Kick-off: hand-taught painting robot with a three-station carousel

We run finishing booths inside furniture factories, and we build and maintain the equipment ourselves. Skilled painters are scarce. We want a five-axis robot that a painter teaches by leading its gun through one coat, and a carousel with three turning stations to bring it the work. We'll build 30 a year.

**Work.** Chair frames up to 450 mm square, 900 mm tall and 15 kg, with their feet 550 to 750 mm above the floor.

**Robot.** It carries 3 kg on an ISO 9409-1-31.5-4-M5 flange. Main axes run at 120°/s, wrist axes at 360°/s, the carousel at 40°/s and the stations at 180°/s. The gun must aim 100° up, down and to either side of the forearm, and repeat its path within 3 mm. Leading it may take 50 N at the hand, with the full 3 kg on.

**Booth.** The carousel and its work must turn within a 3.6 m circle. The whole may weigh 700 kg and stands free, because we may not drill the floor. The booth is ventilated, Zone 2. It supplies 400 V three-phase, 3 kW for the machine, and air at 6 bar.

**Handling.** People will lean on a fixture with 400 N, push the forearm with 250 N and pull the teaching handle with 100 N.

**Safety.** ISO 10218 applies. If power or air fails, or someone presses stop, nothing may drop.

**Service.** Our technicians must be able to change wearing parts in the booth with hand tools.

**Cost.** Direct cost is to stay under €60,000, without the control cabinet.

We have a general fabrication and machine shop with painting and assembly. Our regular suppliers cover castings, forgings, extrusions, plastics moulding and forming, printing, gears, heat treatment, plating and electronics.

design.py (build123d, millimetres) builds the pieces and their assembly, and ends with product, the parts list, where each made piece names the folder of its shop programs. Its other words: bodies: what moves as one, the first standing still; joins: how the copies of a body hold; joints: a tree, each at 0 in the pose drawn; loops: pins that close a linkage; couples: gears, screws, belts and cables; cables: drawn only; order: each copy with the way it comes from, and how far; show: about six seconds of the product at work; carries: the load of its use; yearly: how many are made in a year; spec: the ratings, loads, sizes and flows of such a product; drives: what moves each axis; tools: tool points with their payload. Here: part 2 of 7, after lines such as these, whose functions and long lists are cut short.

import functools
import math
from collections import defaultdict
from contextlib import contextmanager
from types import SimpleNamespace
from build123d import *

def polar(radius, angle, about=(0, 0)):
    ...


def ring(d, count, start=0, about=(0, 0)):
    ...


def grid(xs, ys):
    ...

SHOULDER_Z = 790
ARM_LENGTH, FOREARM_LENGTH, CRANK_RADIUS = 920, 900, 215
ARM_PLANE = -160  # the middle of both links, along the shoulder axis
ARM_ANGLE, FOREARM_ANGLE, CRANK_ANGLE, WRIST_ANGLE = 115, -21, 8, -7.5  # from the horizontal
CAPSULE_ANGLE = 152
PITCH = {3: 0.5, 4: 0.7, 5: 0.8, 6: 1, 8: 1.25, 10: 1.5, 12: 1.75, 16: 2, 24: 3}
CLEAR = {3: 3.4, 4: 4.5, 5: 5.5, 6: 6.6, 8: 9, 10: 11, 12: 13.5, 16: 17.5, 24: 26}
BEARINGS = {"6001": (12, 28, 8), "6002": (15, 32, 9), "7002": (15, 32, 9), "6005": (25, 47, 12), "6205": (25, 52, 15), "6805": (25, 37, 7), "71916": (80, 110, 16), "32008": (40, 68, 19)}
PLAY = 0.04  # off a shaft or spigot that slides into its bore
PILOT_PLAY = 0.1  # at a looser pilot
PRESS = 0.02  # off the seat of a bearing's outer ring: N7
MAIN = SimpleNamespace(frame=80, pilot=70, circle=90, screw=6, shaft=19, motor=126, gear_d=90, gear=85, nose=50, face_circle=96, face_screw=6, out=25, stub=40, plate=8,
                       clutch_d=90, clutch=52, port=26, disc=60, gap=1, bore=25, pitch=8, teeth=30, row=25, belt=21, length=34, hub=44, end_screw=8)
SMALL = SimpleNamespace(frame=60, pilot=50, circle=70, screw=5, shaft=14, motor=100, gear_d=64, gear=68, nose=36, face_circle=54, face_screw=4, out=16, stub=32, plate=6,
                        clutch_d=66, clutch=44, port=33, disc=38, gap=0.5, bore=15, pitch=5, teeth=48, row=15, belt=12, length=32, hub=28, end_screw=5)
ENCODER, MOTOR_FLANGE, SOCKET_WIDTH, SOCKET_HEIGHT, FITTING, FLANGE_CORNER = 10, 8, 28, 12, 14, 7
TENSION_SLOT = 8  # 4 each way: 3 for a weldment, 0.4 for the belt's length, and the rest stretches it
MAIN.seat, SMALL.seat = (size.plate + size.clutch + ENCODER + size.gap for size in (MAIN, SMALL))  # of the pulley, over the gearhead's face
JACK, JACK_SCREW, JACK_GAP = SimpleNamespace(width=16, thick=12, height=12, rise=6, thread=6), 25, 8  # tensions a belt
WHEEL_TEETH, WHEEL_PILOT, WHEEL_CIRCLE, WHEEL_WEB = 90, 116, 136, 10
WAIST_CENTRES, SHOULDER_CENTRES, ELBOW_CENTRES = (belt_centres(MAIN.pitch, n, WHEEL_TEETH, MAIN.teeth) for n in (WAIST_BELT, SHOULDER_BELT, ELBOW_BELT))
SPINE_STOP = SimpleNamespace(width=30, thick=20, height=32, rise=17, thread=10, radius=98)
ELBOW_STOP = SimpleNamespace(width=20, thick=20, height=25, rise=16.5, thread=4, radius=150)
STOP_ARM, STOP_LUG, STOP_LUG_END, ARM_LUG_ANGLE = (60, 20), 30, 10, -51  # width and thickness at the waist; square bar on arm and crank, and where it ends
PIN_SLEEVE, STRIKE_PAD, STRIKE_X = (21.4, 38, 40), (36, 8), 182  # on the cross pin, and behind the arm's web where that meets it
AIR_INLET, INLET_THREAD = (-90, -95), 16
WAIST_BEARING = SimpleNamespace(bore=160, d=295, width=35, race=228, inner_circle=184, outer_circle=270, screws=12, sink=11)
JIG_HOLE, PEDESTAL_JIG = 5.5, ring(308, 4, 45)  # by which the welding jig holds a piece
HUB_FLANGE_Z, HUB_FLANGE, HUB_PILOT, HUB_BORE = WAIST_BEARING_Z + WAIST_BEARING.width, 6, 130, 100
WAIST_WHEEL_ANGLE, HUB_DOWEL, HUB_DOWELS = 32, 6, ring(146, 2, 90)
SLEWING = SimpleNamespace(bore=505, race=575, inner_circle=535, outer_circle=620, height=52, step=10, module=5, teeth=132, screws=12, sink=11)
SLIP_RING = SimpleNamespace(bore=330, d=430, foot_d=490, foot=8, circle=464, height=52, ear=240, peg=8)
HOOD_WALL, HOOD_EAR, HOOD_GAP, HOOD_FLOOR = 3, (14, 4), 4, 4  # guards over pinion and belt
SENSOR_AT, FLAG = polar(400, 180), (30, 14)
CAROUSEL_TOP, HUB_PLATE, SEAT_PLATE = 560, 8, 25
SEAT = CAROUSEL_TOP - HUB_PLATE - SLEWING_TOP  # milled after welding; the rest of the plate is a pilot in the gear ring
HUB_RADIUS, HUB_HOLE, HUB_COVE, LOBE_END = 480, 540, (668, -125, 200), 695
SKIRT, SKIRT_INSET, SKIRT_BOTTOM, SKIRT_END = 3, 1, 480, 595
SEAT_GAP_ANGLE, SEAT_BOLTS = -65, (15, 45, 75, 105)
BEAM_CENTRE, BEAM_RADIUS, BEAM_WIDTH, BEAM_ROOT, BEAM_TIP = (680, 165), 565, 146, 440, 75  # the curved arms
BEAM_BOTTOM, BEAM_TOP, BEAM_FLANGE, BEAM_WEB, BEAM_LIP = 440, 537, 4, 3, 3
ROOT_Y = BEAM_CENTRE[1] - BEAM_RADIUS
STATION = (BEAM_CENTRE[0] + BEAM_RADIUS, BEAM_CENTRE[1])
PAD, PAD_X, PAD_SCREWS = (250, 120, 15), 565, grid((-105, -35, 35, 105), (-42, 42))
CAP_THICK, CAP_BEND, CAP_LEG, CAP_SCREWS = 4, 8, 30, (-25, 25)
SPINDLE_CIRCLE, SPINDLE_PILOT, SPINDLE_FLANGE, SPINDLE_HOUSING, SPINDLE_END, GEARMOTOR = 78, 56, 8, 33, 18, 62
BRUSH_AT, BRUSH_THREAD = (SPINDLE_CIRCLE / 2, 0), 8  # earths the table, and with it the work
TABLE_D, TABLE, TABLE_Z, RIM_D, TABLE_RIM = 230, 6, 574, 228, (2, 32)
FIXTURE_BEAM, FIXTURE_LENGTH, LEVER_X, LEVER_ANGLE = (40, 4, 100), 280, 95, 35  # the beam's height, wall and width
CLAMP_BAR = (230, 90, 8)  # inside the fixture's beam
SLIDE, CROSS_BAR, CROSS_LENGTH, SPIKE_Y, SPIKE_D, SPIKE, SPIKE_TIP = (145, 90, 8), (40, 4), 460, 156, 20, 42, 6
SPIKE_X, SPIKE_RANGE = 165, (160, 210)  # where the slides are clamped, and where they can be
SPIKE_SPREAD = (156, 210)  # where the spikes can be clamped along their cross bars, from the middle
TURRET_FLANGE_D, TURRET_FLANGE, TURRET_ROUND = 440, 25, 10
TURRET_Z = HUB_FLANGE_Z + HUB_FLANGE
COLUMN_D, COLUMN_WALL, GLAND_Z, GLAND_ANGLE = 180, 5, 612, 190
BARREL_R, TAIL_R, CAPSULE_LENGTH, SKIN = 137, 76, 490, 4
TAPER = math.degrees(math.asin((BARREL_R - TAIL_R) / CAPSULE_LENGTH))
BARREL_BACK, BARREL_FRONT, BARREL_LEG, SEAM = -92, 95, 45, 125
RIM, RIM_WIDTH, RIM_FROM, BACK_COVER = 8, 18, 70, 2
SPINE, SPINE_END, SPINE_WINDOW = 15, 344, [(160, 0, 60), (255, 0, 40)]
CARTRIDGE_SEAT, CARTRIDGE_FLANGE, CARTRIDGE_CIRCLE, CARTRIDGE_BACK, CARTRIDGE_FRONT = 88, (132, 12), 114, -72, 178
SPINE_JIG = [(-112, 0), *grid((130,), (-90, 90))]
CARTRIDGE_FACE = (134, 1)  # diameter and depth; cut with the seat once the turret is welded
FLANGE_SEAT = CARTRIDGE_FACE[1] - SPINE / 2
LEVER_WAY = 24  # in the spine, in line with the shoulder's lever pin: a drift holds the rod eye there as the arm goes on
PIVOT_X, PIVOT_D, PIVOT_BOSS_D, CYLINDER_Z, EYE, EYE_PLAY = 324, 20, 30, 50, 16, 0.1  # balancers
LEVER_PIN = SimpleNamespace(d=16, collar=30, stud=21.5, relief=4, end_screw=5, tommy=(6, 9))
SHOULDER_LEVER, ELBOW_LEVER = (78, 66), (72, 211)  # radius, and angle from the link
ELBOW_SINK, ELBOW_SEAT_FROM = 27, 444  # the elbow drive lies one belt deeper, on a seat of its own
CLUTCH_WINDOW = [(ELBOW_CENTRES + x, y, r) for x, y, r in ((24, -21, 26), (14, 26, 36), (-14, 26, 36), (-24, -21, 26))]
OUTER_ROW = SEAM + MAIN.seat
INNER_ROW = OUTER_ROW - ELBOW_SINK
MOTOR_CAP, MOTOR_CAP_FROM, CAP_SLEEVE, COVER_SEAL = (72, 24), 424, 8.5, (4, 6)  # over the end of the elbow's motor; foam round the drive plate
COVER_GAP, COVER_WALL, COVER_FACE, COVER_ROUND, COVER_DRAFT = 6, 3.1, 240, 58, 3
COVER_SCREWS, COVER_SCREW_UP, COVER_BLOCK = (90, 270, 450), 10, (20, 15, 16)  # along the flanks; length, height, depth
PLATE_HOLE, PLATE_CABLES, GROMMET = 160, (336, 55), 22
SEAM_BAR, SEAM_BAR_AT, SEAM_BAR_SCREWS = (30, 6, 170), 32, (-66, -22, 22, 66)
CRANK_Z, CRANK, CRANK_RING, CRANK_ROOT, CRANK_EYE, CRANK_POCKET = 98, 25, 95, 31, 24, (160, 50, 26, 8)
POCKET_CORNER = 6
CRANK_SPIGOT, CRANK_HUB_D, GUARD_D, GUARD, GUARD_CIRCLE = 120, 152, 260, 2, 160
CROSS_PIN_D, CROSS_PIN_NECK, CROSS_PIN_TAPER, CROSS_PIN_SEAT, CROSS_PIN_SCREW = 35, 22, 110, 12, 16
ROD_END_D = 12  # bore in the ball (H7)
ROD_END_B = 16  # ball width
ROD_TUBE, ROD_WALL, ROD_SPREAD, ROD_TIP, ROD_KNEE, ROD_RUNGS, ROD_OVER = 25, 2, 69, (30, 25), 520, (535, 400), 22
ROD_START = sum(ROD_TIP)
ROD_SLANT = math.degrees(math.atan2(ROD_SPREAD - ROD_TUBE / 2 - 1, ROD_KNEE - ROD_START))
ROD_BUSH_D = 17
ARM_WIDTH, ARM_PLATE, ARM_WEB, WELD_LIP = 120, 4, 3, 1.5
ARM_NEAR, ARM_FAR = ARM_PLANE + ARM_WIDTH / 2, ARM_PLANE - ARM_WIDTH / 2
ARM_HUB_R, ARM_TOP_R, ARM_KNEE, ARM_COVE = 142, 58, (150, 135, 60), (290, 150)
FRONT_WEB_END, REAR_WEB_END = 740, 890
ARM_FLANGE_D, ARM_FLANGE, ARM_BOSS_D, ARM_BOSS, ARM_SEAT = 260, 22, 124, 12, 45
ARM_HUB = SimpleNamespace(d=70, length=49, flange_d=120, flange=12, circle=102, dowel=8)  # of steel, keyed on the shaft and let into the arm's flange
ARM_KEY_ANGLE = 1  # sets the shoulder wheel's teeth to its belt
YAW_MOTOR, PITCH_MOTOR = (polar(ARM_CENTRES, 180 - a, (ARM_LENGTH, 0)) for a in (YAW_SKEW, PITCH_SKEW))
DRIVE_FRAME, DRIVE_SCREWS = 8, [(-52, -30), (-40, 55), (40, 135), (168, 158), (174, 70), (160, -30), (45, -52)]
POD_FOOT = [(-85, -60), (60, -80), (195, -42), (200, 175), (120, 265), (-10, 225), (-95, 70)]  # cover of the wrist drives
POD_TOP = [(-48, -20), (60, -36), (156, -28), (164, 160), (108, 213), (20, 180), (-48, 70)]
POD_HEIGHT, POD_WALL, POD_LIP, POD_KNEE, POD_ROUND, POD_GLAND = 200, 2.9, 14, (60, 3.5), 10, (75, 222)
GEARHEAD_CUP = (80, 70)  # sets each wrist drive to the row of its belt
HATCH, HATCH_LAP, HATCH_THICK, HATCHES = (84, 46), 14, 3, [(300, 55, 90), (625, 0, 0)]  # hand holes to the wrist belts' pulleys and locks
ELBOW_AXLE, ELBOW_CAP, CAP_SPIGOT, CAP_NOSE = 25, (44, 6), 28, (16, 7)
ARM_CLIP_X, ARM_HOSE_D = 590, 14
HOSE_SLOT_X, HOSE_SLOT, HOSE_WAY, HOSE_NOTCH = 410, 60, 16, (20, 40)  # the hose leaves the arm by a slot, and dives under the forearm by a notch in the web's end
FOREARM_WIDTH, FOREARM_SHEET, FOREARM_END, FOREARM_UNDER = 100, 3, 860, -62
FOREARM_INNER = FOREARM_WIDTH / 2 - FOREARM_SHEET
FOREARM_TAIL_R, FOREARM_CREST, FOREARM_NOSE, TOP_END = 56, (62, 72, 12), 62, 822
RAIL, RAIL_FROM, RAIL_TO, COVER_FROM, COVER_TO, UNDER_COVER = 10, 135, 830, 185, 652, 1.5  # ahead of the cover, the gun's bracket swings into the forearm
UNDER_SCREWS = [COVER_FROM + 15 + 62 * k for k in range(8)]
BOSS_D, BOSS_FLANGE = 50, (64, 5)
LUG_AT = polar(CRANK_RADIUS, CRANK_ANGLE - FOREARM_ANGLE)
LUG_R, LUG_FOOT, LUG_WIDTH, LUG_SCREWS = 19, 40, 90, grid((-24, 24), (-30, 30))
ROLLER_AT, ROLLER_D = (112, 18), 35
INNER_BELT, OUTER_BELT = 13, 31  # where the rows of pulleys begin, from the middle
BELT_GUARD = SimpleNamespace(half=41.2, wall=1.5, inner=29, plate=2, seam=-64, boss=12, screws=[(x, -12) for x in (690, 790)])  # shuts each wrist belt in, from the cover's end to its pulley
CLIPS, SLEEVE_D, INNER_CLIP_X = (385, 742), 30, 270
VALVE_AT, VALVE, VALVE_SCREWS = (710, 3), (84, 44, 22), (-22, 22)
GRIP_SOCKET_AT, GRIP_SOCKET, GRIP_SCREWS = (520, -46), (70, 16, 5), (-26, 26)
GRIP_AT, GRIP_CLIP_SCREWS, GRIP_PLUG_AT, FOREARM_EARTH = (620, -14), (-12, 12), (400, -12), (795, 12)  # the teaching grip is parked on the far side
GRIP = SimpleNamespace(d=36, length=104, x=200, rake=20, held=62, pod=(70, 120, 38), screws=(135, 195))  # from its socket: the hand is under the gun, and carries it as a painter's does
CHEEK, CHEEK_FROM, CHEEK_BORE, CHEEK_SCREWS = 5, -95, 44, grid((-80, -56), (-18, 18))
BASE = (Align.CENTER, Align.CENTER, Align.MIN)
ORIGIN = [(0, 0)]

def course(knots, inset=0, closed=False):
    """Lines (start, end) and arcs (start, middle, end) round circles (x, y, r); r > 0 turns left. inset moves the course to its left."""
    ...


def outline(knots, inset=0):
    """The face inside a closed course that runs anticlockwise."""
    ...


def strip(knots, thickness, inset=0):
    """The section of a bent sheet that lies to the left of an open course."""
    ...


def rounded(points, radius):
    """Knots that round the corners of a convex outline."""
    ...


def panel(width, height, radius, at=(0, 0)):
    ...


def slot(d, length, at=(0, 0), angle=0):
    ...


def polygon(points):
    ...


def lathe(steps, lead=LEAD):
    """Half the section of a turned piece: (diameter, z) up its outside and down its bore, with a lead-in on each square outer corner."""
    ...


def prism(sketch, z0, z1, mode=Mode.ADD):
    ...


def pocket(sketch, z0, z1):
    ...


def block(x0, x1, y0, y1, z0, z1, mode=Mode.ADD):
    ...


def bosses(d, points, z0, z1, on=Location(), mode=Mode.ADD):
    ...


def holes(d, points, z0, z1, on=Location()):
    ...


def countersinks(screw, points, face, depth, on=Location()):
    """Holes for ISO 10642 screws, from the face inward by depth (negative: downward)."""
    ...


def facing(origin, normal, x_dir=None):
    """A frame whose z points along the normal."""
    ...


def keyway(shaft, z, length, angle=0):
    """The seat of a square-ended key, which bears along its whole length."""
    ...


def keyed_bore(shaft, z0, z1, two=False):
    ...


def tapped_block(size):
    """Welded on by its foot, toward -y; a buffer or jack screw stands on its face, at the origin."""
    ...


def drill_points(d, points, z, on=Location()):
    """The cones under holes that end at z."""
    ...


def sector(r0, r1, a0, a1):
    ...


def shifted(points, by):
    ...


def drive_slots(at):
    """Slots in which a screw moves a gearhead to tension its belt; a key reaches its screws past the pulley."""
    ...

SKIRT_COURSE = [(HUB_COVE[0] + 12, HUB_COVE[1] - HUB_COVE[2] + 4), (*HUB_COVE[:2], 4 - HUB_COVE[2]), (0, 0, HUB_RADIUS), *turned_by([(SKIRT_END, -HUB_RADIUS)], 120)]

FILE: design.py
def make_hub_skirt():
    with BuildPart() as skirt:
        prism(strip(SKIRT_COURSE, SKIRT, SKIRT_INSET), 0, CAROUSEL_TOP - HUB_PLATE - SKIRT_BOTTOM)
    return skirt.part


SEAT_SHAPE = (SLEWING.race / 2 - 8, SLEWING.outer_circle / 2 + 18, 8, 112)
SEAT_HOLES, PEG_HOLE = [polar(SLEWING.outer_circle / 2, a) for a in SEAT_BOLTS], SLIP_RING.peg + 2
SEAT_JIG = [polar(HUB_HOLE / 2 + 9, a) for a in (14, 60, 106)]


def hub_seat_blank():
    """z = 0 lies on the gear ring."""
    low = SEAT - SEAT_PLATE
    with BuildPart() as seat:
        prism(sector(*SEAT_SHAPE), low, SEAT)
        prism(slot(30, 50, polar(SLIP_RING.ear + 25, 60), 60), low, SEAT)
        bosses(17, SEAT_JIG, low, SEAT)
        holes(JIG_HOLE, SEAT_JIG, low, SEAT)
        holes(PEG_HOLE, [polar(SLIP_RING.ear, 60)], low, SEAT)  # drives the slip ring by its peg, and leaves it free to float
    return seat.part


def make_hub_seat():
    blank = hub_seat_blank()
    with BuildPart() as seat:
        add(blank)
        pocket(sector(SLEWING.race / 2, SEAT_SHAPE[1] + 1, 0, 120), SEAT - SEAT_PLATE, 0)
        holes(CLEAR[10], SEAT_HOLES, 0, SEAT)
    return seat.part


def make_index_flag():
    with BuildPart() as flag:
        block(-FLAG[0] / 2, FLAG[0] / 2, -FLAG[0] / 2, FLAG[0] / 2, 0, FLAG[1])
    return flag.part


BEAM_COURSE = [(BEAM_ROOT, ROOT_Y), (*BEAM_CENTRE, BEAM_RADIUS), (STATION[0], STATION[1] + BEAM_TIP)]
WEB_HEIGHT, BEAM_INNER = BEAM_TOP - BEAM_BOTTOM - 2 * BEAM_FLANGE, BEAM_WIDTH / 2 - BEAM_LIP - BEAM_WEB
CAP_SCREW_Y = STATION[1] + BEAM_TIP - CAP_LEG + 10


def make_beam_top():
    with BuildPart() as flange:
        prism(strip(BEAM_COURSE, BEAM_WIDTH, -BEAM_WIDTH / 2), 0, BEAM_FLANGE)
        holes(SPINDLE_PILOT + 0.4, [STATION], 0, BEAM_FLANGE)
        holes(CLEAR[6], ring(SPINDLE_CIRCLE, 4, 45, STATION), 0, BEAM_FLANGE)
    return flange.part


def make_beam_bottom():
    with BuildPart() as flange:
        prism(strip(BEAM_COURSE, BEAM_WIDTH, -BEAM_WIDTH / 2), 0, BEAM_FLANGE)
        holes(28, [STATION], 0, BEAM_FLANGE)  # reaches the spindle's end screw
    return flange.part


def beam_web(inset):
    with BuildPart() as web:
        prism(strip(BEAM_COURSE, BEAM_WEB, inset), 0, WEB_HEIGHT)
        holes(CLEAR[4], grid((0,), CAP_SCREWS), -BEAM_WIDTH / 2, BEAM_WIDTH / 2, facing((STATION[0], CAP_SCREW_Y, WEB_HEIGHT / 2), (1, 0, 0), (0, 1, 0)))
    return web.part


def make_beam_outer_web():
    return beam_web(-BEAM_INNER - BEAM_WEB)


def make_beam_inner_web():
    return beam_web(BEAM_INNER)


def make_beam_pad():
    with BuildPart() as pad:
        prism(panel(*PAD[:2], 10), 0, PAD[2])
        pocket(panel(PAD[0] - 60, PAD[1] - 64, 15), 0, PAD[2])
        holes(8, PAD_SCREWS, 0, PAD[2])
    return pad.part


CAP_COURSE = [(BEAM_INNER - 0.1, -CAP_LEG), (BEAM_INNER - 0.1 - CAP_BEND, -CAP_BEND, CAP_BEND), (CAP_BEND + 0.1 - BEAM_INNER, -CAP_BEND, CAP_BEND), (0.1 - BEAM_INNER, -CAP_LEG)]


def make_beam_cap():
    with BuildPart() as cap:
        prism(strip(CAP_COURSE, CAP_THICK), 0.5, WEB_HEIGHT - 0.5)
        holes(4, grid((0,), CAP_SCREWS), -BEAM_INNER, BEAM_INNER, facing((0, 10 - CAP_LEG, WEB_HEIGHT / 2), (1, 0, 0), (0, 1, 0)))
    return cap.part


def make_spindle_housing():
    _, seat, width = BEARINGS["6005"]
    top, low = SPINDLE_HOUSING, -BEAM_FLANGE + 0.5
    with BuildPart() as housing:
        revolve(lathe([(seat - PRESS, low), (SPINDLE_PILOT, low), (SPINDLE_PILOT, 0), (95, 0), (95, SPINDLE_FLANGE), (60, SPINDLE_FLANGE), (60, top), (seat - PRESS, top), (seat - PRESS, top - width), (seat - 5, top - width),
                       (seat - 5, low + width), (seat - PRESS, low + width)]), Axis.Z)
        holes(CLEAR[6], ring(SPINDLE_CIRCLE, 4, 45), 0, SPINDLE_FLANGE)
        holes(BRUSH_THREAD, [BRUSH_AT], 0, SPINDLE_FLANGE)
    return housing.part


SPINDLE_KEY = (SPINDLE_END, 28.5 - BEAM_FLANGE - GEARMOTOR, 32)


def make_spindle():
    """z = 0 is the arm's top."""
    table, shoulder = TABLE_Z - BEAM_TOP, -BEAM_FLANGE + 1
    end, d = -BEAM_FLANGE - GEARMOTOR + 0.5, BEARINGS["6005"][0]
    with BuildPart() as spindle:
        revolve(lathe([(0, end), (SPINDLE_END - PLAY, end), (SPINDLE_END - PLAY, shoulder), (d, shoulder), (d, SPINDLE_HOUSING), (31, SPINDLE_HOUSING), (31, table - 2), (40, table - 2), (40, table),
                       (30, table), (30, table + TABLE - 1), (0, table + TABLE - 1)]), Axis.Z)
        keyway(*SPINDLE_KEY)
        holes(6, ORIGIN, end, end + 18)
    return spindle.part


def make_table():
    with BuildPart() as table:
        bosses(TABLE_D, ORIGIN, 0, TABLE)
        holes(30.4, ORIGIN, 0, TABLE)
    return table.part


def make_table_rim():
    with BuildPart() as rim:
        bosses(RIM_D, ORIGIN, 0, TABLE_RIM[1])
        holes(RIM_D - 2 * TABLE_RIM[0], ORIGIN, 0, TABLE_RIM[1])
    return rim.part


def square_tube(size, wall, z0, z1):
    prism(panel(size, size, wall + 1), z0, z1)
    pocket(panel(size - 2 * wall, size - 2 * wall, 1), z0, z1)


def make_fixture_beam():
    height, wall, width = FIXTURE_BEAM
    with BuildPart() as beam:
        prism(panel(width, height, wall + 1), -FIXTURE_LENGTH / 2, FIXTURE_LENGTH / 2)
        pocket(panel(width - 2 * wall, height - 2 * wall, 1), -FIXTURE_LENGTH / 2, FIXTURE_LENGTH / 2)
        holes(CLEAR[8], grid((-LEVER_X, LEVER_X), (0,)), height / 2 - wall, height / 2, facing((0, 0, 0), (0, 1, 0), (0, 0, 1)))
    return beam.part


def make_clamp_bar():
    length, width, thickness = CLAMP_BAR
    with BuildPart() as bar:
        block(-length / 2, length / 2, -width / 2, width / 2, 0, thickness)
        holes(8, grid((-LEVER_X, LEVER_X), (0,)), 0, thickness)
    return bar.part


def make_slide():
    """x = 0 is the line of the spikes."""
    with BuildPart() as slide:
        block(10 - SLIDE[0], 10, -SLIDE[1] / 2, SLIDE[1] / 2, 0, SLIDE[2])
        pocket(slot(CLEAR[8], SPIKE_RANGE[1] - SPIKE_RANGE[0], (LEVER_X - sum(SPIKE_RANGE) / 2, 0)), 0, SLIDE[2])
    return slide.part


def make_cross_bar():
    leg, wall = CROSS_BAR
    with BuildPart() as bar:
        prism(polygon([(0, 0), (leg, 0), (leg, wall), (wall, wall), (wall, leg), (0, leg)]), -CROSS_LENGTH / 2, CROSS_LENGTH / 2)
        for side in (1, -1):  # the spikes slide here
            way_ = slot(CLEAR[8], SPIKE_SPREAD[1] - SPIKE_SPREAD[0], (side * sum(SPIKE_SPREAD) / 2, 0))
            extrude(way_.moved(facing((leg / 2, 0, 0), (0, 1, 0), (0, 0, 1))), amount=wall, dir=(0, 1, 0), mode=Mode.SUBTRACT)
    return bar.part


def make_spike():
    with BuildPart() as spike:
        revolve(lathe([(0, 0), (SPIKE_D, 0), (SPIKE_D, SPIKE - 26), (SPIKE_TIP, SPIKE), (0, SPIKE)]), Axis.Z)
        holes(8, ORIGIN, 0, 18)
    return spike.part


# ---- Turret: x along the capsule to its tail, y down
CAPSULE = [(0, 0, BARREL_R), (CAPSULE_LENGTH, 0, TAIL_R)]


def flank(along, side, inset=0):
    """A point of the capsule's straight flank, so far from the barrel; side 1 is the lower flank."""
    return polar(along, -side * TAPER, polar(BARREL_R - inset, side * (90 - TAPER)))


def flank_frame(along, side, z, inset=0):
    return facing((*flank(along, side, inset), z), (*polar(1, side * (90 - TAPER)), 0), (0, 0, 1))


BARREL_COURSE = [flank(BARREL_LEG, 1), CAPSULE[0], flank(BARREL_LEG, -1)]
BAND_COURSE = [flank(BARREL_LEG, -1), CAPSULE[1], flank(BARREL_LEG, 1)]
RIM_COURSE = [flank(RIM_FROM, -1), CAPSULE[1], flank(RIM_FROM, 1)]
RIM_SCREWS = [flank(along, side, SKIN + RIM_WIDTH / 2) for side in (1, -1) for along in (125, 235, 390)]
TAIL_SCREWS = [flank(425, side, SKIN + RIM_WIDTH / 2) for side in (1, -1)] + [(CAPSULE_LENGTH + TAIL_R - SKIN - RIM_WIDTH / 2, 0)]
CARTRIDGE_BOLTS = ring(CARTRIDGE_CIRCLE, 6, 22)
DOWN = 270 - CAPSULE_ANGLE
SHOULDER = Pos(0, 0, SHOULDER_Z) * Rot(90, 0, 0)
HOUSING = SHOULDER * Rot(0, 0, CAPSULE_ANGLE)
COLUMN_Z = TURRET_Z + TURRET_FLANGE


def make_turret_flange():
    with BuildPart() as flange:
        bosses(TURRET_FLANGE_D, ORIGIN, 0, TURRET_FLANGE)
        fillet(flange.edges().sort_by(Axis.Z)[-1], TURRET_ROUND)
        holes(HUB_PILOT, ORIGIN, 0, TURRET_FLANGE)
        holes(10, ring(WAIST_BEARING.inner_circle, WAIST_BEARING.screws, 15), 0, 21)
        holes(HUB_DOWEL + 0.1, HUB_DOWELS, 0, TURRET_FLANGE)
    return flange.part


def saddle(angle):
    """The column's height under the barrel, at this angle round it."""
    heights = []
    for radius in (COLUMN_D / 2, COLUMN_D / 2 - COLUMN_WALL):
        heights.append(SHOULDER_Z - COLUMN_Z - math.sqrt(BARREL_R ** 2 - polar(radius, angle)[0] ** 2))
    lower = polar(1, CAPSULE_ANGLE + 90 - TAPER)
    x = polar(COLUMN_D / 2 - COLUMN_WALL, angle)[0]
    if x < BARREL_R * lower[0]:
        heights.append(SHOULDER_Z - COLUMN_Z + (BARREL_R - x * lower[0]) / lower[1])
    return min(heights) - 0.05


def make_column():
    with BuildPart() as column:
        bosses(COLUMN_D, ORIGIN, 0, saddle(0) + 1)
        holes(COLUMN_D - 2 * COLUMN_WALL, ORIGIN, 0, saddle(0) + 1)
        for start in (-90, 90):  # the saddle, cut square through the sheet
            edge = [Edge.make_spline([Vector(*polar(r, start + a), saddle(start + a) + up) for a in range(0, 181, 10)]) for r, up in ((80, 0), (95, 0), (95, 60), (80, 60))]
            walls = [Face.make_surface_from_curves(a, b) for a, b in zip(edge, edge[1:] + edge[:1])]
            add(Solid(Shell(walls + [polygon([e @ t for e in edge]) for t in (0, 1)])).fix(), mode=Mode.SUBTRACT)
        holes(25, ORIGIN, COLUMN_D / 2 - 10, COLUMN_D / 2, facing((0, 0, GLAND_Z - COLUMN_Z), (*polar(1, GLAND_ANGLE), 0)))
    return column.part


BARREL_WINDOW = [(DOWN - 18, -72), (DOWN + 18, -14)]  # passes the cables from the column


def make_barrel():
    (a0, z0), (a1, z1) = BARREL_WINDOW
    with BuildPart() as barrel:
        prism(strip(BARREL_COURSE, SKIN), BARREL_BACK, BARREL_FRONT)
        pocket(sector(BARREL_R - 10, BARREL_R + 10, a0, a1), z0, z1)
        holes(4, grid(SEAM_BAR_SCREWS, (0,)), -SKIN, 0, flank_frame(SEAM_BAR_AT, -1, 0))
    return barrel.part


DRAW_SCREW = facing((CAPSULE_LENGTH + TAIL_R, 0, SEAM - ELBOW_SINK + MAIN.plate + JACK.rise), (1, 0, 0))  # draws the elbow drive toward the tail


def make_housing_band():
    with BuildPart() as band:
        prism(strip(BAND_COURSE, SKIN), BARREL_BACK, SEAM)
        holes(CLEAR[JACK.thread], ORIGIN, -SKIN - 1, 0, DRAW_SCREW)
    return band.part


def make_housing_rim():
    with BuildPart() as rim:
        prism(strip(RIM_COURSE, RIM_WIDTH, SKIN + 0.1), 0, RIM)
        for width, height in ((MAIN.frame, MAIN.frame), (SOCKET_WIDTH, MAIN.frame + 2 * SOCKET_HEIGHT)):  # the elbow motor's corners and its socket slide here
            pocket(panel(width + TENSION_SLOT + 3, height + 3, 3, (ELBOW_CENTRES, 0)), 0, RIM)
        holes(6, RIM_SCREWS + TAIL_SCREWS, 0, RIM)
    return rim.part


def spine_blank():
    z0, z1 = -SPINE / 2, SPINE / 2
    with BuildPart() as spine:
        prism(outline(CAPSULE, SKIN + 0.1), z0, z1)
        block(SPINE_END, 2 * CAPSULE_LENGTH, -BARREL_R, BARREL_R, z0, z1, Mode.SUBTRACT)
        holes(CARTRIDGE_SEAT, ORIGIN, z0, z1)
        pocket(outline(SPINE_WINDOW), z0, z1)
        holes(LEVER_WAY, [polar(SHOULDER_LEVER[0], ARM_ANGLE + SHOULDER_LEVER[1] - CAPSULE_ANGLE)], z0, z1)
        holes(JIG_HOLE, SPINE_JIG, z0, z1)
    return spine.part


def make_spine():
    blank = spine_blank()
    with BuildPart() as spine:
        add(blank)
        holes(CARTRIDGE_FACE[0], ORIGIN, -SPINE / 2, FLANGE_SEAT)
        holes(PIVOT_D, [(PIVOT_X, 0)], -SPINE / 2, SPINE / 2)
        holes(8, CARTRIDGE_BOLTS, -SPINE / 2, SPINE / 2)
    return spine.part


def make_spine_stop():
    return tapped_block(SPINE_STOP)


def make_elbow_drive_seat():
    with BuildPart() as seat:
        prism(outline(CAPSULE, SKIN + 0.1), 0, MAIN.plate)
        block(-BARREL_R, ELBOW_SEAT_FROM, -BARREL_R, BARREL_R, 0, MAIN.plate, Mode.SUBTRACT)
        drive_slots((ELBOW_CENTRES, 0))
    return seat.part


def pivot_boss_section(bore):
    top = CYLINDER_Z - EYE / 2 - EYE_PLAY
    return lathe([(bore, SPINE / 2), (PIVOT_BOSS_D, SPINE / 2), (PIVOT_BOSS_D, top), (bore, top)], 0)


def make_pivot_boss():
    with BuildPart() as boss:
        revolve(pivot_boss_section(PIVOT_D), Axis.Z)
    return boss.part


def make_seam_bar():
    width, thickness, length = SEAM_BAR
    with BuildPart() as bar:
        block(-length / 2, length / 2, -width / 2, width / 2, 0, thickness)
        holes(CLEAR[4], grid(SEAM_BAR_SCREWS, (0,)), 0, thickness)
    return bar.part


def make_back_cover():
    """Open toward the front, so that it swings down about the shoulder and comes off with the lower arm in place."""
    with BuildPart() as cover:
        prism(outline(CAPSULE), 0, BACK_COVER)
        block(-BARREL_R, 0, -BARREL_R, BARREL_R, 0, BACK_COVER, Mode.SUBTRACT)
        block(MOTOR_CAP_FROM - 0.5, 2 * CAPSULE_LENGTH, -BARREL_R, BARREL_R, 0, BACK_COVER, Mode.SUBTRACT)
        holes(ARM_FLANGE_D + 4, ORIGIN, 0, BACK_COVER)
        holes(CLEAR[6], RIM_SCREWS, 0, BACK_COVER)
    return cover.part


def make_motor_cap():
    d, height = MOTOR_CAP
    with BuildPart() as cap:
        prism(outline(CAPSULE), -HOOD_WALL, 0)
        block(-BARREL_R, MOTOR_CAP_FROM, -BARREL_R, BARREL_R, -HOOD_WALL, 0, Mode.SUBTRACT)
        prism(slot(d + 2 * HOOD_WALL, TENSION_SLOT, (ELBOW_CENTRES, 0)), -height - HOOD_WALL, 0)
        fillet(cap.edges().sort_by(Axis.Z)[0], HOOD_WALL)
        pocket(slot(d, TENSION_SLOT, (ELBOW_CENTRES, 0)), -height, 0)
        holes(CAP_SLEEVE + 0.3, TAIL_SCREWS, -HOOD_WALL, 0)
    return cap.part


def make_drive_plate():
    with BuildPart() as plate:
        prism(outline(CAPSULE), 0, MAIN.plate)
        holes(PLATE_HOLE, ORIGIN, 0, MAIN.plate)
        holes(GROMMET, [PLATE_CABLES], 0, MAIN.plate)
        drive_slots((SHOULDER_CENTRES, 0))
        pocket(outline(CLUTCH_WINDOW), 0, MAIN.plate)
        holes(CLEAR[6], RIM_SCREWS + TAIL_SCREWS, 0, MAIN.plate)
    return plate.part


def cover_frame(along, side, inside=False):
    """Where a screw passes the cover's drafted flank."""
    return flank_frame(along, side, SEAM, -COVER_GAP) * Rot(0, COVER_DRAFT, 0) * Pos(MAIN.plate + COVER_SCREW_UP, 0, -COVER_WALL * inside)


BLOCK_FOOT = (MAIN.plate + COVER_WALL * math.sin(math.radians(COVER_DRAFT))) / math.cos(math.radians(COVER_DRAFT)) - MAIN.plate - COVER_SCREW_UP


def make_cover_block():
    """z = 0 lies against the cover; its foot on the drive plate is sawn to the cover's draft."""
    length, width, depth = COVER_BLOCK
    with BuildPart() as piece:
        block(-length, length - COVER_SCREW_UP, -width / 2, width / 2, -depth, 0)
        split(bisect_by=Plane((BLOCK_FOOT, 0, 0), z_dir=(math.cos(math.radians(COVER_DRAFT)), 0, math.sin(math.radians(COVER_DRAFT)))), keep=Keep.TOP)
        holes(5, ORIGIN, -depth, 0)
    return piece.part


def capsule_body(wall, below=0):
    """The cover's outer body, or with its wall the room inside it."""
    slope = math.tan(math.radians(COVER_DRAFT))
    inset, top = wall / math.cos(math.radians(COVER_DRAFT)) - COVER_GAP, COVER_FACE - SEAM - wall
    with BuildPart() as body:
        loft([outline(CAPSULE, inset + z * slope).moved(Location((0, 0, z))) for z in (-below, top)], ruled=True)
        fillet(body.faces().sort_by(Axis.Z)[-1].edges(), COVER_ROUND - wall)
    return body.part


def make_capsule_cover():
    outer, room = capsule_body(0), capsule_body(COVER_WALL, 1)
    with BuildPart() as cover:
        add(outer)
        add(room, mode=Mode.SUBTRACT)
        for along, side in grid(COVER_SCREWS, (1, -1)):
            holes(CLEAR[5], ORIGIN, -COVER_WALL - 1, 1, Pos(0, 0, -SEAM) * cover_frame(along, side))
    return cover.part


# ---- Shoulder
CUP = BEARINGS["32008"]
CRANK_BEARINGS, THRUST_RING = (CRANK_Z + 2, 140), 6  # a pair back to back, whose inner rings the nut clamps on a matched sleeve
SEAL = (55, 72, 8)
FAR_CUP, NEAR_CUP = CARTRIDGE_BACK + SEAL[2] + 2, CARTRIDGE_FRONT - CUP[2]
ARM_FACE = ARM_NEAR + ARM_FLANGE
ARM_HUB_END = ARM_FACE - ARM_HUB.length
SHOULDER_WHEEL_Z, SHOULDER_END = OUTER_ROW - 4, 35
SHOULDER_KEYS = [(ARM_SEAT, ARM_HUB_END + 21, 40), (SHOULDER_END, OUTER_ROW + MAIN.row - 12, 22)]  # hub and wheel have two each, opposite each other
KEY_PAIR = (0, 180)
CARTRIDGE_THREAD = (BEARINGS["71916"][0], 2, CRANK_BEARINGS[1] + BEARINGS["71916"][2] + THRUST_RING, CARTRIDGE_FRONT)  # M80 x 2
SHOULDER_THREAD = (CUP[0], 1.5, CARTRIDGE_FRONT - 1, SHOULDER_WHEEL_Z)  # M40 x 1.5 for a KM8 nut


def make_cartridge():
    journal, shoulder, back = BEARINGS["71916"][0], CRANK_BEARINGS[0], FLANGE_SEAT
    flange, nut, cup = back - CARTRIDGE_FLANGE[1], CARTRIDGE_THREAD[2], CUP[1] - 2 * PRESS
    with BuildPart() as cartridge:
        revolve(lathe([(SEAL[1], CARTRIDGE_BACK), (88, CARTRIDGE_BACK), (88, flange), (CARTRIDGE_FLANGE[0], flange), (CARTRIDGE_FLANGE[0], back), (CARTRIDGE_SEAT - PLAY, back), (CARTRIDGE_SEAT - PLAY, SPINE / 2 + 2),
                       (86, SPINE / 2 + 4), (86, shoulder), (journal, shoulder), (journal, nut - 4), (journal - 3, nut - 4), (journal - 3, nut), (journal, nut), (journal, CARTRIDGE_FRONT),
                       (cup, CARTRIDGE_FRONT), (cup, NEAR_CUP), (60, NEAR_CUP), (60, FAR_CUP + CUP[2]), (cup, FAR_CUP + CUP[2]), (cup, CARTRIDGE_BACK + SEAL[2]), (SEAL[1], CARTRIDGE_BACK + SEAL[2])]), Axis.Z)
        holes(CLEAR[8], CARTRIDGE_BOLTS, flange, back)
    return cartridge.part


def make_shoulder_shaft():
    d, journal, end, top = CUP[0], CUP[0] - PLAY / 2, ARM_HUB_END + 0.5, OUTER_ROW + MAIN.row - 0.5
    with BuildPart() as shaft:
        revolve(lathe([(0, end), (ARM_SEAT - PLAY, end), (ARM_SEAT - PLAY, ARM_FACE), (SEAL[0], ARM_FACE), (SEAL[0], FAR_CUP - 1), (50, FAR_CUP - 1), (50, FAR_CUP), (journal, FAR_CUP), (journal, CARTRIDGE_FRONT - 4),
                       (d - 2.4, CARTRIDGE_FRONT - 4), (d - 2.4, CARTRIDGE_FRONT - 1), (d, CARTRIDGE_FRONT - 1), (d, SHOULDER_WHEEL_Z), (SHOULDER_END - PLAY, SHOULDER_WHEEL_Z), (SHOULDER_END - PLAY, top), (0, top)]), Axis.Z)
        for way, angle in grid(SHOULDER_KEYS, KEY_PAIR):
            keyway(*way, angle)
        holes(12, ORIGIN, end, end + 30)
        holes(10, ORIGIN, top - 26, top)
    return shaft.part


def make_pivot_pin():
    half = CYLINDER_Z + EYE / 2 + 2 * EYE_PLAY
    with BuildPart() as pin:
        revolve(lathe([(0, -half), (PIVOT_D - PLAY, -half), (PIVOT_D - PLAY, half), (0, half)]), Axis.Z)
        holes(8, ORIGIN, -half, 22 - half)
        holes(8, ORIGIN, half - 22, half)
    return pin.part


LEVER_THREAD = (LEVER_PIN.d, PITCH[LEVER_PIN.d], -LEVER_PIN.stud, -LEVER_PIN.relief)


def lever_journal(seat):
    """Diameter, start and end; z = 0 is the face that the pin is screwed into, this far from the spine's middle."""
    return LEVER_PIN.d - PLAY / 2, seat - CYLINDER_Z - EYE / 2 - 1, seat - CYLINDER_Z + EYE / 2 + 1


def lever_section(seat):
    p, (journal, start, end) = LEVER_PIN, lever_journal(seat)
    return lathe([(0, -p.stud), (p.d, -p.stud), (p.d, -p.relief), (p.d - 3, -p.relief), (p.d - 3, 0), (p.collar, 0), (p.collar, start), (journal, start), (journal, end), (0, end)])


def lever_pin(seat):
    """Carries a balancer's rod eye, behind an end washer."""
    (d, depth), end = LEVER_PIN.tommy, lever_journal(seat)[2]
    across, floor = facing((0, 0, lever_journal(seat)[1] / 2), (1, 0, 0)), LEVER_PIN.collar / 2 - depth
    with BuildPart() as pin:
        revolve(lever_section(seat), Axis.Z)
        holes(d, ORIGIN, floor, LEVER_PIN.collar, across)  # for a pin spanner
        drill_points(d, ORIGIN, floor, across)
        holes(LEVER_PIN.end_screw, ORIGIN, end - 12, end)
    return pin.part


def make_shoulder_lever_pin():
    return lever_pin(-ARM_FACE)


def make_elbow_lever_pin():
    return lever_pin(CRANK_Z)


def stop_lug(seat):
    """Reaches from the face that it is welded on to the buffers on the spine."""
    with BuildPart() as lug:
        Box(STOP_LUG, STOP_LUG, seat - STOP_LUG_END, align=BASE)
    return lug.part


def make_arm_lug():
    return stop_lug(-ARM_FACE)


def make_crank_lug():
    return stop_lug(CRANK_Z)


# ---- Crank and push rod
CRANK_WHEEL_Z = INNER_ROW + 8
CRANK_BOLTS = ring(WHEEL_CIRCLE, 6)
CRANK_COVE = 20
CRANK_BLEND = math.sqrt((CRANK_RING + CRANK_COVE + 0.2) ** 2 - (CRANK_ROOT + CRANK_COVE) ** 2)
CRANK_SHAPE = [(0, 0, CRANK_RING), (CRANK_BLEND, -CRANK_ROOT - CRANK_COVE, -CRANK_COVE), (CRANK_RADIUS, 0, CRANK_EYE), (CRANK_BLEND, CRANK_ROOT + CRANK_COVE, -CRANK_COVE)]

def make_crank():
    with BuildPart() as crank:
        prism(outline(CRANK_SHAPE), 0, CRANK)
        holes(CRANK_SPIGOT, ORIGIN, 0, CRANK)
        holes(CROSS_PIN_D, [(CRANK_RADIUS, 0)], 0, CROSS_PIN_SEAT)
        countersinks(CROSS_PIN_SCREW, [(CRANK_RADIUS, 0)], CRANK, -CRANK)
        x, length, width, depth = CRANK_POCKET
        pocket(panel(length, width, POCKET_CORNER, (x, 0)), CRANK - depth, CRANK)
        holes(LEVER_PIN.d, [polar(*ELBOW_LEVER)], 0, CRANK)
        holes(8, CRANK_BOLTS, 0, CRANK)
        holes(4, ring(GUARD_CIRCLE, 3, 30), 0, 12)
    return crank.part


def crank_hub_section(stock=0):
    """stock is left in the bearing seats for grinding."""
    _, d, width = BEARINGS["71916"]
    (low, high), flange, seat, spigot = CRANK_BEARINGS, CRANK_Z + CRANK, d - PRESS - stock, CRANK_SPIGOT - PILOT_PLAY
    return lathe([(seat, low), (spigot, low), (spigot, flange), (CRANK_HUB_D, flange), (CRANK_HUB_D, CRANK_WHEEL_Z), (WHEEL_PILOT - PLAY, CRANK_WHEEL_Z), (WHEEL_PILOT - PLAY, CRANK_WHEEL_Z + 6),
                  (d + 0.5, CRANK_WHEEL_Z + 6), (d + 0.5, high + width + 1), (seat, high + width), (seat, high), (d - 6, high), (d - 6, low + width), (seat, low + width)])


def make_crank_hub():
    with BuildPart() as hub:
        revolve(crank_hub_section(), Axis.Z)
        holes(CLEAR[8], CRANK_BOLTS, CRANK_Z + CRANK, CRANK_WHEEL_Z)
    return hub.part


def make_crank_guard():
    with BuildPart() as guard:
        bosses(GUARD_D, ORIGIN, 0, GUARD)
        holes(92, ORIGIN, 0, GUARD)
        holes(LEVER_PIN.collar + 2, [polar(*ELBOW_LEVER)], 0, GUARD)
        pocket(panel(STOP_LUG + 12, STOP_LUG + 12, 5, (SPINE_STOP.radius, 0)), 0, GUARD)
        holes(CLEAR[4], ring(GUARD_CIRCLE, 3, 30), 0, GUARD)
    return guard.part


def cross_pin_section():
    """Thickest at the crank, where it is bent most."""
    shoulder, top, d = ARM_PLANE + ROD_END_B / 2, CRANK_Z + CROSS_PIN_SEAT, CROSS_PIN_D + 2 * PRESS
    end = shoulder - ROD_END_B + 0.5
    return lathe([(0, end + 18), (6, end + 18), (6, end), (ROD_END_D - PLAY, end), (ROD_END_D - PLAY, shoulder), (15, shoulder), (CROSS_PIN_NECK, shoulder + 3.5), (CROSS_PIN_NECK, ARM_NEAR),
                  (d, ARM_NEAR + CROSS_PIN_TAPER), (d, top), (0, top)])


def make_cross_pin():
    top = CRANK_Z + CROSS_PIN_SEAT
    with BuildPart() as pin:
        revolve(cross_pin_section(), Axis.Z)
        holes(CROSS_PIN_SCREW, ORIGIN, top - 34, top)
    return pin.part


def cut_tube(length, start, end):
    """A tube of the push rod along z, with its ends mitred about y."""
    square_tube(ROD_TUBE, ROD_WALL, -ROD_TUBE, length + ROD_TUBE)
    for z, mitre, keep in ((0, start, Keep.TOP), (length, end, Keep.BOTTOM)):
        split(bisect_by=Plane((0, 0, z), z_dir=(-math.sin(math.radians(mitre)), 0, math.cos(math.radians(mitre)))), keep=keep)


ROD_LOWER = (ROD_KNEE - ROD_START) / math.cos(math.radians(ROD_SLANT))
ROD_UPPER = ARM_LENGTH + ROD_OVER - ROD_KNEE
ROD_INNER = ROD_SPREAD - ROD_TUBE / 2
RUNG_HALF = ROD_SPREAD - (ROD_KNEE - ROD_RUNGS[1]) * math.tan(math.radians(ROD_SLANT)) - ROD_TUBE / 2 / math.cos(math.radians(ROD_SLANT))


def make_rod_lower_tube():
    with BuildPart() as tube:
        cut_tube(ROD_LOWER, -ROD_SLANT, -ROD_SLANT / 2)
    return tube.part


def make_rod_upper_tube():
    with BuildPart() as tube:
        cut_tube(ROD_UPPER, ROD_SLANT / 2, 0)
        holes(ROD_BUSH_D, ORIGIN, -ROD_TUBE, ROD_TUBE, facing((0, 0, ARM_LENGTH - ROD_KNEE), (1, 0, 0)))
    return tube.part


def make_rod_long_rung():
    with BuildPart() as tube:
        cut_tube(2 * ROD_INNER, 0, 0)
    return tube.part


def make_rod_short_rung():
    with BuildPart() as tube:
        cut_tube(2 * RUNG_HALF, -ROD_SLANT, ROD_SLANT)
    return tube.part


def make_rod_tip():
    with BuildPart() as tip:
        block(-ROD_TUBE - 2.5, ROD_TUBE + 2.5, -ROD_TUBE / 2, ROD_TUBE / 2, 0, ROD_TIP[1])
        holes(12, ORIGIN, 0, ROD_TIP[1])
    return tip.part


ROD_OUTER = ROD_SPREAD + ROD_TUBE / 2 + 2


def make_rod_bush():
    with BuildPart() as bush:
        revolve(lathe([(ROD_END_D, LUG_WIDTH / 2), (ROD_BUSH_D - 0.2, LUG_WIDTH / 2), (ROD_BUSH_D - 0.2, ROD_OUTER), (ROD_END_D, ROD_OUTER)]), Axis.Z)
    return bush.part


def make_rod_pin():
    half = ROD_OUTER - 0.5
    with BuildPart() as pin:
        revolve(lathe([(0, -half), (ROD_END_D - PLAY / 2, -half), (ROD_END_D - PLAY / 2, half), (0, half)]), Axis.Z)
        holes(6, ORIGIN, -half, 18 - half)
        holes(6, ORIGIN, half - 18, half)
    return pin.part


# ---- Lower arm
ARM_COVE_KNOT = (ARM_COVE[0], -ARM_TOP_R - ARM_COVE[1], -ARM_COVE[1])
ARM_SHAPE = [(0, 0, ARM_HUB_R), ARM_COVE_KNOT, (ARM_LENGTH, 0, ARM_TOP_R), ARM_KNEE]


def on_line(line, x):
    (x0, y0), (x1, y1) = line
    return x, y0 + (y1 - y0) * (x - x0) / (x1 - x0)


REAR_EDGE, KNEE_EDGE = course(ARM_SHAPE[2:])[0], course([ARM_KNEE, ARM_SHAPE[0]])[0]
WEB_JOINT = on_line(KNEE_EDGE, 20)
FRONT_WEB_COURSE = [WEB_JOINT, ARM_SHAPE[0], ARM_COVE_KNOT, (FRONT_WEB_END, -ARM_TOP_R)]
REAR_WEB_COURSE = [on_line(REAR_EDGE, REAR_WEB_END), ARM_KNEE, WEB_JOINT]
ARM_OPENING = [(0, 0, 38), (*YAW_MOTOR, 50), (*PITCH_MOTOR, 46)]
ARM_CLIP_AT = (ARM_CLIP_X, -ARM_TOP_R + WELD_LIP, ARM_FAR + 20)
HATCH_FRAMES = [Pos(x, y, 0) * Rot(0, 0, angle) for x, y, angle in HATCHES]
HATCH_SCREWS = [polar((HATCH[0] + HATCH_LAP) / 2, a + turn, polar(HATCH[1] / 2, turn)) for turn in (0, 180) for a in (-75, 0, 75)]


def make_arm_near_plate():
    with BuildPart() as plate:
        prism(outline(ARM_SHAPE), 0, ARM_PLATE)
        holes(ARM_BOSS_D + 0.4, ORIGIN, 0, ARM_PLATE)
        holes(CAP_SPIGOT, [(ARM_LENGTH, 0)], 0, ARM_PLATE)
    return plate.part


def make_arm_far_plate():
    with BuildPart() as plate:
        prism(outline(ARM_SHAPE), 0, ARM_PLATE)
        pocket(outline(ARM_OPENING, -3), 0, ARM_PLATE)
        holes(CLEAR[6], DRIVE_SCREWS, 0, ARM_PLATE)
        for at in HATCH_FRAMES:
            pocket(slot(*HATCH).moved(at), 0, ARM_PLATE)
            holes(4, HATCH_SCREWS, 0, ARM_PLATE, at)
        holes(CAP_SPIGOT, [(ARM_LENGTH, 0)], 0, ARM_PLATE)
    return plate.part


def make_arm_hatch():
    with BuildPart() as hatch:
        prism(slot(HATCH[0] + 2 * HATCH_LAP, HATCH[1]), 0, HATCH_THICK)
        holes(CLEAR[4], HATCH_SCREWS, 0, HATCH_THICK)
    return hatch.part


def make_strike_pad():
    width, thickness = STRIKE_PAD
    with BuildPart() as pad:
        block(-width / 2, width / 2, 0, thickness, ARM_FAR + ARM_PLATE + 0.5, ARM_NEAR - ARM_PLATE)
    return pad.part


def make_elbow_stop():
    return tapped_block(ELBOW_STOP)


def make_arm_front_web():
    with BuildPart() as web:
        prism(strip(FRONT_WEB_COURSE, ARM_WEB, WELD_LIP), ARM_FAR + ARM_PLATE, ARM_NEAR - ARM_PLATE)
        holes(3, ORIGIN, -ARM_WEB, 0, facing(ARM_CLIP_AT, (0, -1, 0)))
        for way, x, z in ((slot(HOSE_WAY, HOSE_SLOT), HOSE_SLOT_X, ARM_CLIP_AT[2]), (slot(HOSE_NOTCH[0], 2 * HOSE_NOTCH[1]), FRONT_WEB_END, ARM_PLANE)):
            extrude(way.moved(facing((x, ARM_CLIP_AT[1], z), (0, -1, 0), (1, 0, 0))), amount=ARM_WEB, dir=(0, 1, 0), mode=Mode.SUBTRACT)
    return web.part


def make_arm_rear_web():
    with BuildPart() as web:
        prism(strip(REAR_WEB_COURSE, ARM_WEB, WELD_LIP), ARM_FAR + ARM_PLATE, ARM_NEAR - ARM_PLATE)
    return web.part


ARM_HUB_BOLTS, ARM_HUB_DOWELS = ring(ARM_HUB.circle, 6, 30), ring(ARM_HUB.circle, 2)


def make_arm_flange():
    floor, pilot = ARM_FLANGE - ARM_HUB.flange, ARM_HUB.flange_d + PILOT_PLAY
    with BuildPart() as flange:
        revolve(lathe([(ARM_HUB.d + 1, -ARM_BOSS), (ARM_BOSS_D, -ARM_BOSS), (ARM_BOSS_D, 0), (ARM_FLANGE_D, 0), (ARM_FLANGE_D, ARM_FLANGE), (pilot, ARM_FLANGE), (pilot, floor), (ARM_HUB.d + 1, floor)]), Axis.Z)
        holes(8, ARM_HUB_BOLTS, -ARM_BOSS, floor)
        holes(ARM_HUB.dowel, ARM_HUB_DOWELS, -ARM_BOSS, floor)
        holes(LEVER_PIN.d, [polar(SHOULDER_LEVER[0], SHOULDER_LEVER[1] - ARM_KEY_ANGLE)], 0, ARM_FLANGE)
    return flange.part


def make_shoulder_hub():
    """Takes the shaft's torque on two keys, and hands it to the arm by the friction of its flange. z = 0 lies on the shaft's shoulder."""
    h = ARM_HUB
    with BuildPart() as hub:
        revolve(lathe([(ARM_SEAT, -h.length), (h.d, -h.length), (h.d, -h.flange), (h.flange_d, -h.flange), (h.flange_d, 0), (ARM_SEAT, 0)]), Axis.Z)
        keyed_bore(ARM_SEAT, -h.length, 0, two=True)
        holes(CLEAR[8], ARM_HUB_BOLTS, -h.flange, 0)
        holes(h.dowel + 0.1, ARM_HUB_DOWELS, -h.flange, 0)
    return hub.part


def make_drive_frame():
    with BuildPart() as frame:
        prism(outline([(*p, 10) for p in [DRIVE_SCREWS[0], *DRIVE_SCREWS[:0:-1]]]), 0, DRIVE_FRAME)
        pocket(outline(ARM_OPENING), 0, DRIVE_FRAME)
        holes(6, DRIVE_SCREWS, 0, DRIVE_FRAME)
    return frame.part


POD_KNOTS = rounded(POD_FOOT, 25)
POD_SCREWS = [polar(25 + POD_LIP / 2 + 1, math.degrees(math.atan2(y - 80, x - 55)), (x, y)) for x, y, _ in POD_KNOTS]


def make_wrist_drive_plate():
    with BuildPart() as plate:
        prism(outline(POD_KNOTS, -POD_LIP), 0, SMALL.plate)
        holes(GEARHEAD_CUP[1], [YAW_MOTOR, PITCH_MOTOR], 0, SMALL.plate)
        holes(CLEAR[6], DRIVE_SCREWS, 0, SMALL.plate)
        holes(4, POD_SCREWS, 0, SMALL.plate)
        holes(25, [POD_GLAND], 0, SMALL.plate)
        holes(50, ORIGIN, 0, SMALL.plate)
    return plate.part


PITCH_FACE, YAW_FACE = (ARM_PLANE + row - SMALL.seat for row in (INNER_BELT, -INNER_BELT - SMALL.row))  # of the gearheads


def gearhead_cup(height):
    d, bore = GEARHEAD_CUP
    with BuildPart() as cup:
        revolve(lathe([(SMALL.nose + 0.4, 0), (d, 0), (d, height), (bore, height), (bore, SMALL.plate), (SMALL.nose + 0.4, SMALL.plate)]), Axis.Z)
        holes(CLEAR[SMALL.face_screw], ring(SMALL.face_circle, 4, 45), 0, SMALL.plate)
    return cup.part


def make_gearhead_cup():
    return gearhead_cup(ARM_FAR - SMALL.plate - YAW_FACE)


def make_short_gearhead_cup():
    return gearhead_cup(PITCH_FACE + SMALL.plate - ARM_FAR)


def pod_body(wall):
    """The cover's outer body, or with its wall the room inside it."""
    sections = [(POD_KNOTS, wall, 0), (POD_KNOTS, wall + POD_KNEE[1], -POD_KNEE[0] + wall / 4), (rounded(POD_TOP, 24), 0.75 * wall, wall - POD_HEIGHT)]
    with BuildPart() as body:
        loft([outline(knots, inset).moved(Location((0, 0, z))) for knots, inset, z in sections], ruled=True)
        fillet(body.faces().sort_by(Axis.Z)[0].edges(), POD_ROUND - wall)
    return body.part


def make_wrist_drive_cover():
    outer, room = pod_body(0), pod_body(POD_WALL)
    with BuildPart() as cover:
        add(outer)
        prism(outline(POD_KNOTS, -POD_LIP), -POD_WALL, 0)
        add(room, mode=Mode.SUBTRACT)
        holes(CLEAR[4], POD_SCREWS, -POD_WALL, 0)
    return cover.part


ELBOW_STACK = FOREARM_WIDTH / 2 + BOSS_FLANGE[1]  # the inner rings and sleeves on the axle end here, 1 short of the arm's plates
AXLE_HALF = ELBOW_STACK - 0.3


def elbow_axle_section():
    (nose, depth), d, half = CAP_NOSE, ELBOW_AXLE - PLAY / 2, AXLE_HALF
    return lathe([(0, depth - half), (nose, depth - half), (nose, -half), (d, -half), (d, half), (nose, half), (nose, half - depth), (0, half - depth)])


def make_elbow_axle():
    """Goes into the forearm on the bench, and passes between the arm's plates with it."""
    floor = AXLE_HALF - CAP_NOSE[1]
    with BuildPart() as axle:
        revolve(elbow_axle_section(), Axis.Z)
        holes(8, ORIGIN, -floor, 22 - floor)
        holes(8, ORIGIN, floor - 22, floor)
    return axle.part


def make_elbow_cap():
    """Its spigot passes the arm's plate and clamps the inner rings, and its nose carries the axle."""
    (d, height), (nose, depth), stack = ELBOW_CAP, CAP_NOSE, ELBOW_STACK - ARM_WIDTH / 2
    nose, spigot, end = nose - PLAY, CAP_SPIGOT - PLAY, stack - depth + 0.5
    with BuildPart() as cap:
        revolve(lathe([(CLEAR[8], end), (nose, end), (nose, stack), (spigot, stack), (spigot, 0), (d, 0), (d, height - 2), (d - 4, height), (2.24 * 8, height), (CLEAR[8], height - (2.24 * 8 - CLEAR[8]) / 2)]), Axis.Z)
    return cap.part


# ---- Forearm
FOREARM_SHAPE = [(0, 0, FOREARM_TAIL_R), (40, FOREARM_UNDER + 20, 20), (FOREARM_END, FOREARM_UNDER), (FOREARM_END, FOREARM_NOSE), FOREARM_CREST]
TOP_EDGE, TAIL_EDGE = course(FOREARM_SHAPE[3:])[0], course([FOREARM_CREST, FOREARM_SHAPE[0]])[0]
TOP_COURSE = [on_line(TOP_EDGE, TOP_END), FOREARM_CREST, TAIL_EDGE[1]]
TOP_SLOPE = math.degrees(math.atan2(TOP_EDGE[0][1] - TOP_EDGE[1][1], TOP_EDGE[0][0] - TOP_EDGE[1][0]))
RAIL_Z = FOREARM_INNER - RAIL / 2


def on_top(x):
    """A frame on the forearm's top sheet, z up."""
    return Pos(*on_line(TOP_EDGE, x), 0) * Rot(0, 0, TOP_SLOPE) * Rot(-90, 0, 0) * Pos(0, 0, -WELD_LIP)


LUG_SEAT = on_top(LUG_AT[0]) * Rot(90, 0, 0)
LUG_BORE = tuple((LUG_SEAT.inverse() * Pos(*LUG_AT, 0)).position)[:2]
LUG_SHAPE = [(-LUG_FOOT, 0), (LUG_FOOT, 0), (LUG_FOOT, 4), (*LUG_BORE, LUG_R), (-LUG_FOOT, 4)]


def forearm_side(near):
    with BuildPart() as side:
        prism(outline(FOREARM_SHAPE), 0, FOREARM_SHEET)
        holes(BOSS_D + 0.4, ORIGIN, 0, FOREARM_SHEET)
        holes(CLEAR[8], [ROLLER_AT], 0, FOREARM_SHEET)
        holes(CLEAR[5], shifted(CHEEK_SCREWS, (FOREARM_LENGTH, 0)), 0, FOREARM_SHEET)
        countersinks(4, BELT_GUARD.screws, FOREARM_SHEET * near, FOREARM_SHEET * (-1 if near else 1))
        if near:
            holes(3, shifted(grid(VALVE_SCREWS, (0,)), VALVE_AT), 0, FOREARM_SHEET)
            holes(CLEAR[4], shifted(grid(GRIP_SCREWS, (0,)), GRIP_SOCKET_AT), 0, FOREARM_SHEET)
            holes(HOSE_WAY, [VALVE_AT], 0, FOREARM_SHEET)  # trigger air to the back of the valve
        else:
            holes(INLET_THREAD + 0.5, [GRIP_PLUG_AT], 0, FOREARM_SHEET)
            holes(4, [polar(x, 90 - GRIP.rake, GRIP_AT) for x in GRIP_CLIP_SCREWS], 0, FOREARM_SHEET)
            holes(6, [FOREARM_EARTH], 0, FOREARM_SHEET)
    return side.part


def make_forearm_near_side():
    return forearm_side(True)


def make_forearm_far_side():
    return forearm_side(False)


def make_forearm_top():
    with BuildPart() as top:
        prism(strip(TOP_COURSE, FOREARM_SHEET, WELD_LIP), -FOREARM_INNER, FOREARM_INNER)
        holes(CLEAR[6], LUG_SCREWS, -FOREARM_SHEET, 0, on_top(LUG_AT[0]))
        for x in (*CLIPS, INNER_CLIP_X):
            holes(3, ORIGIN, -FOREARM_SHEET, 0, on_top(x))
    return top.part


def make_forearm_rail():
    with BuildPart() as rail:
        block(RAIL_FROM, RAIL_TO, -RAIL / 2, RAIL / 2, 0, RAIL)
        holes(4, grid(UNDER_SCREWS, (0,)), 0, RAIL)
    return rail.part
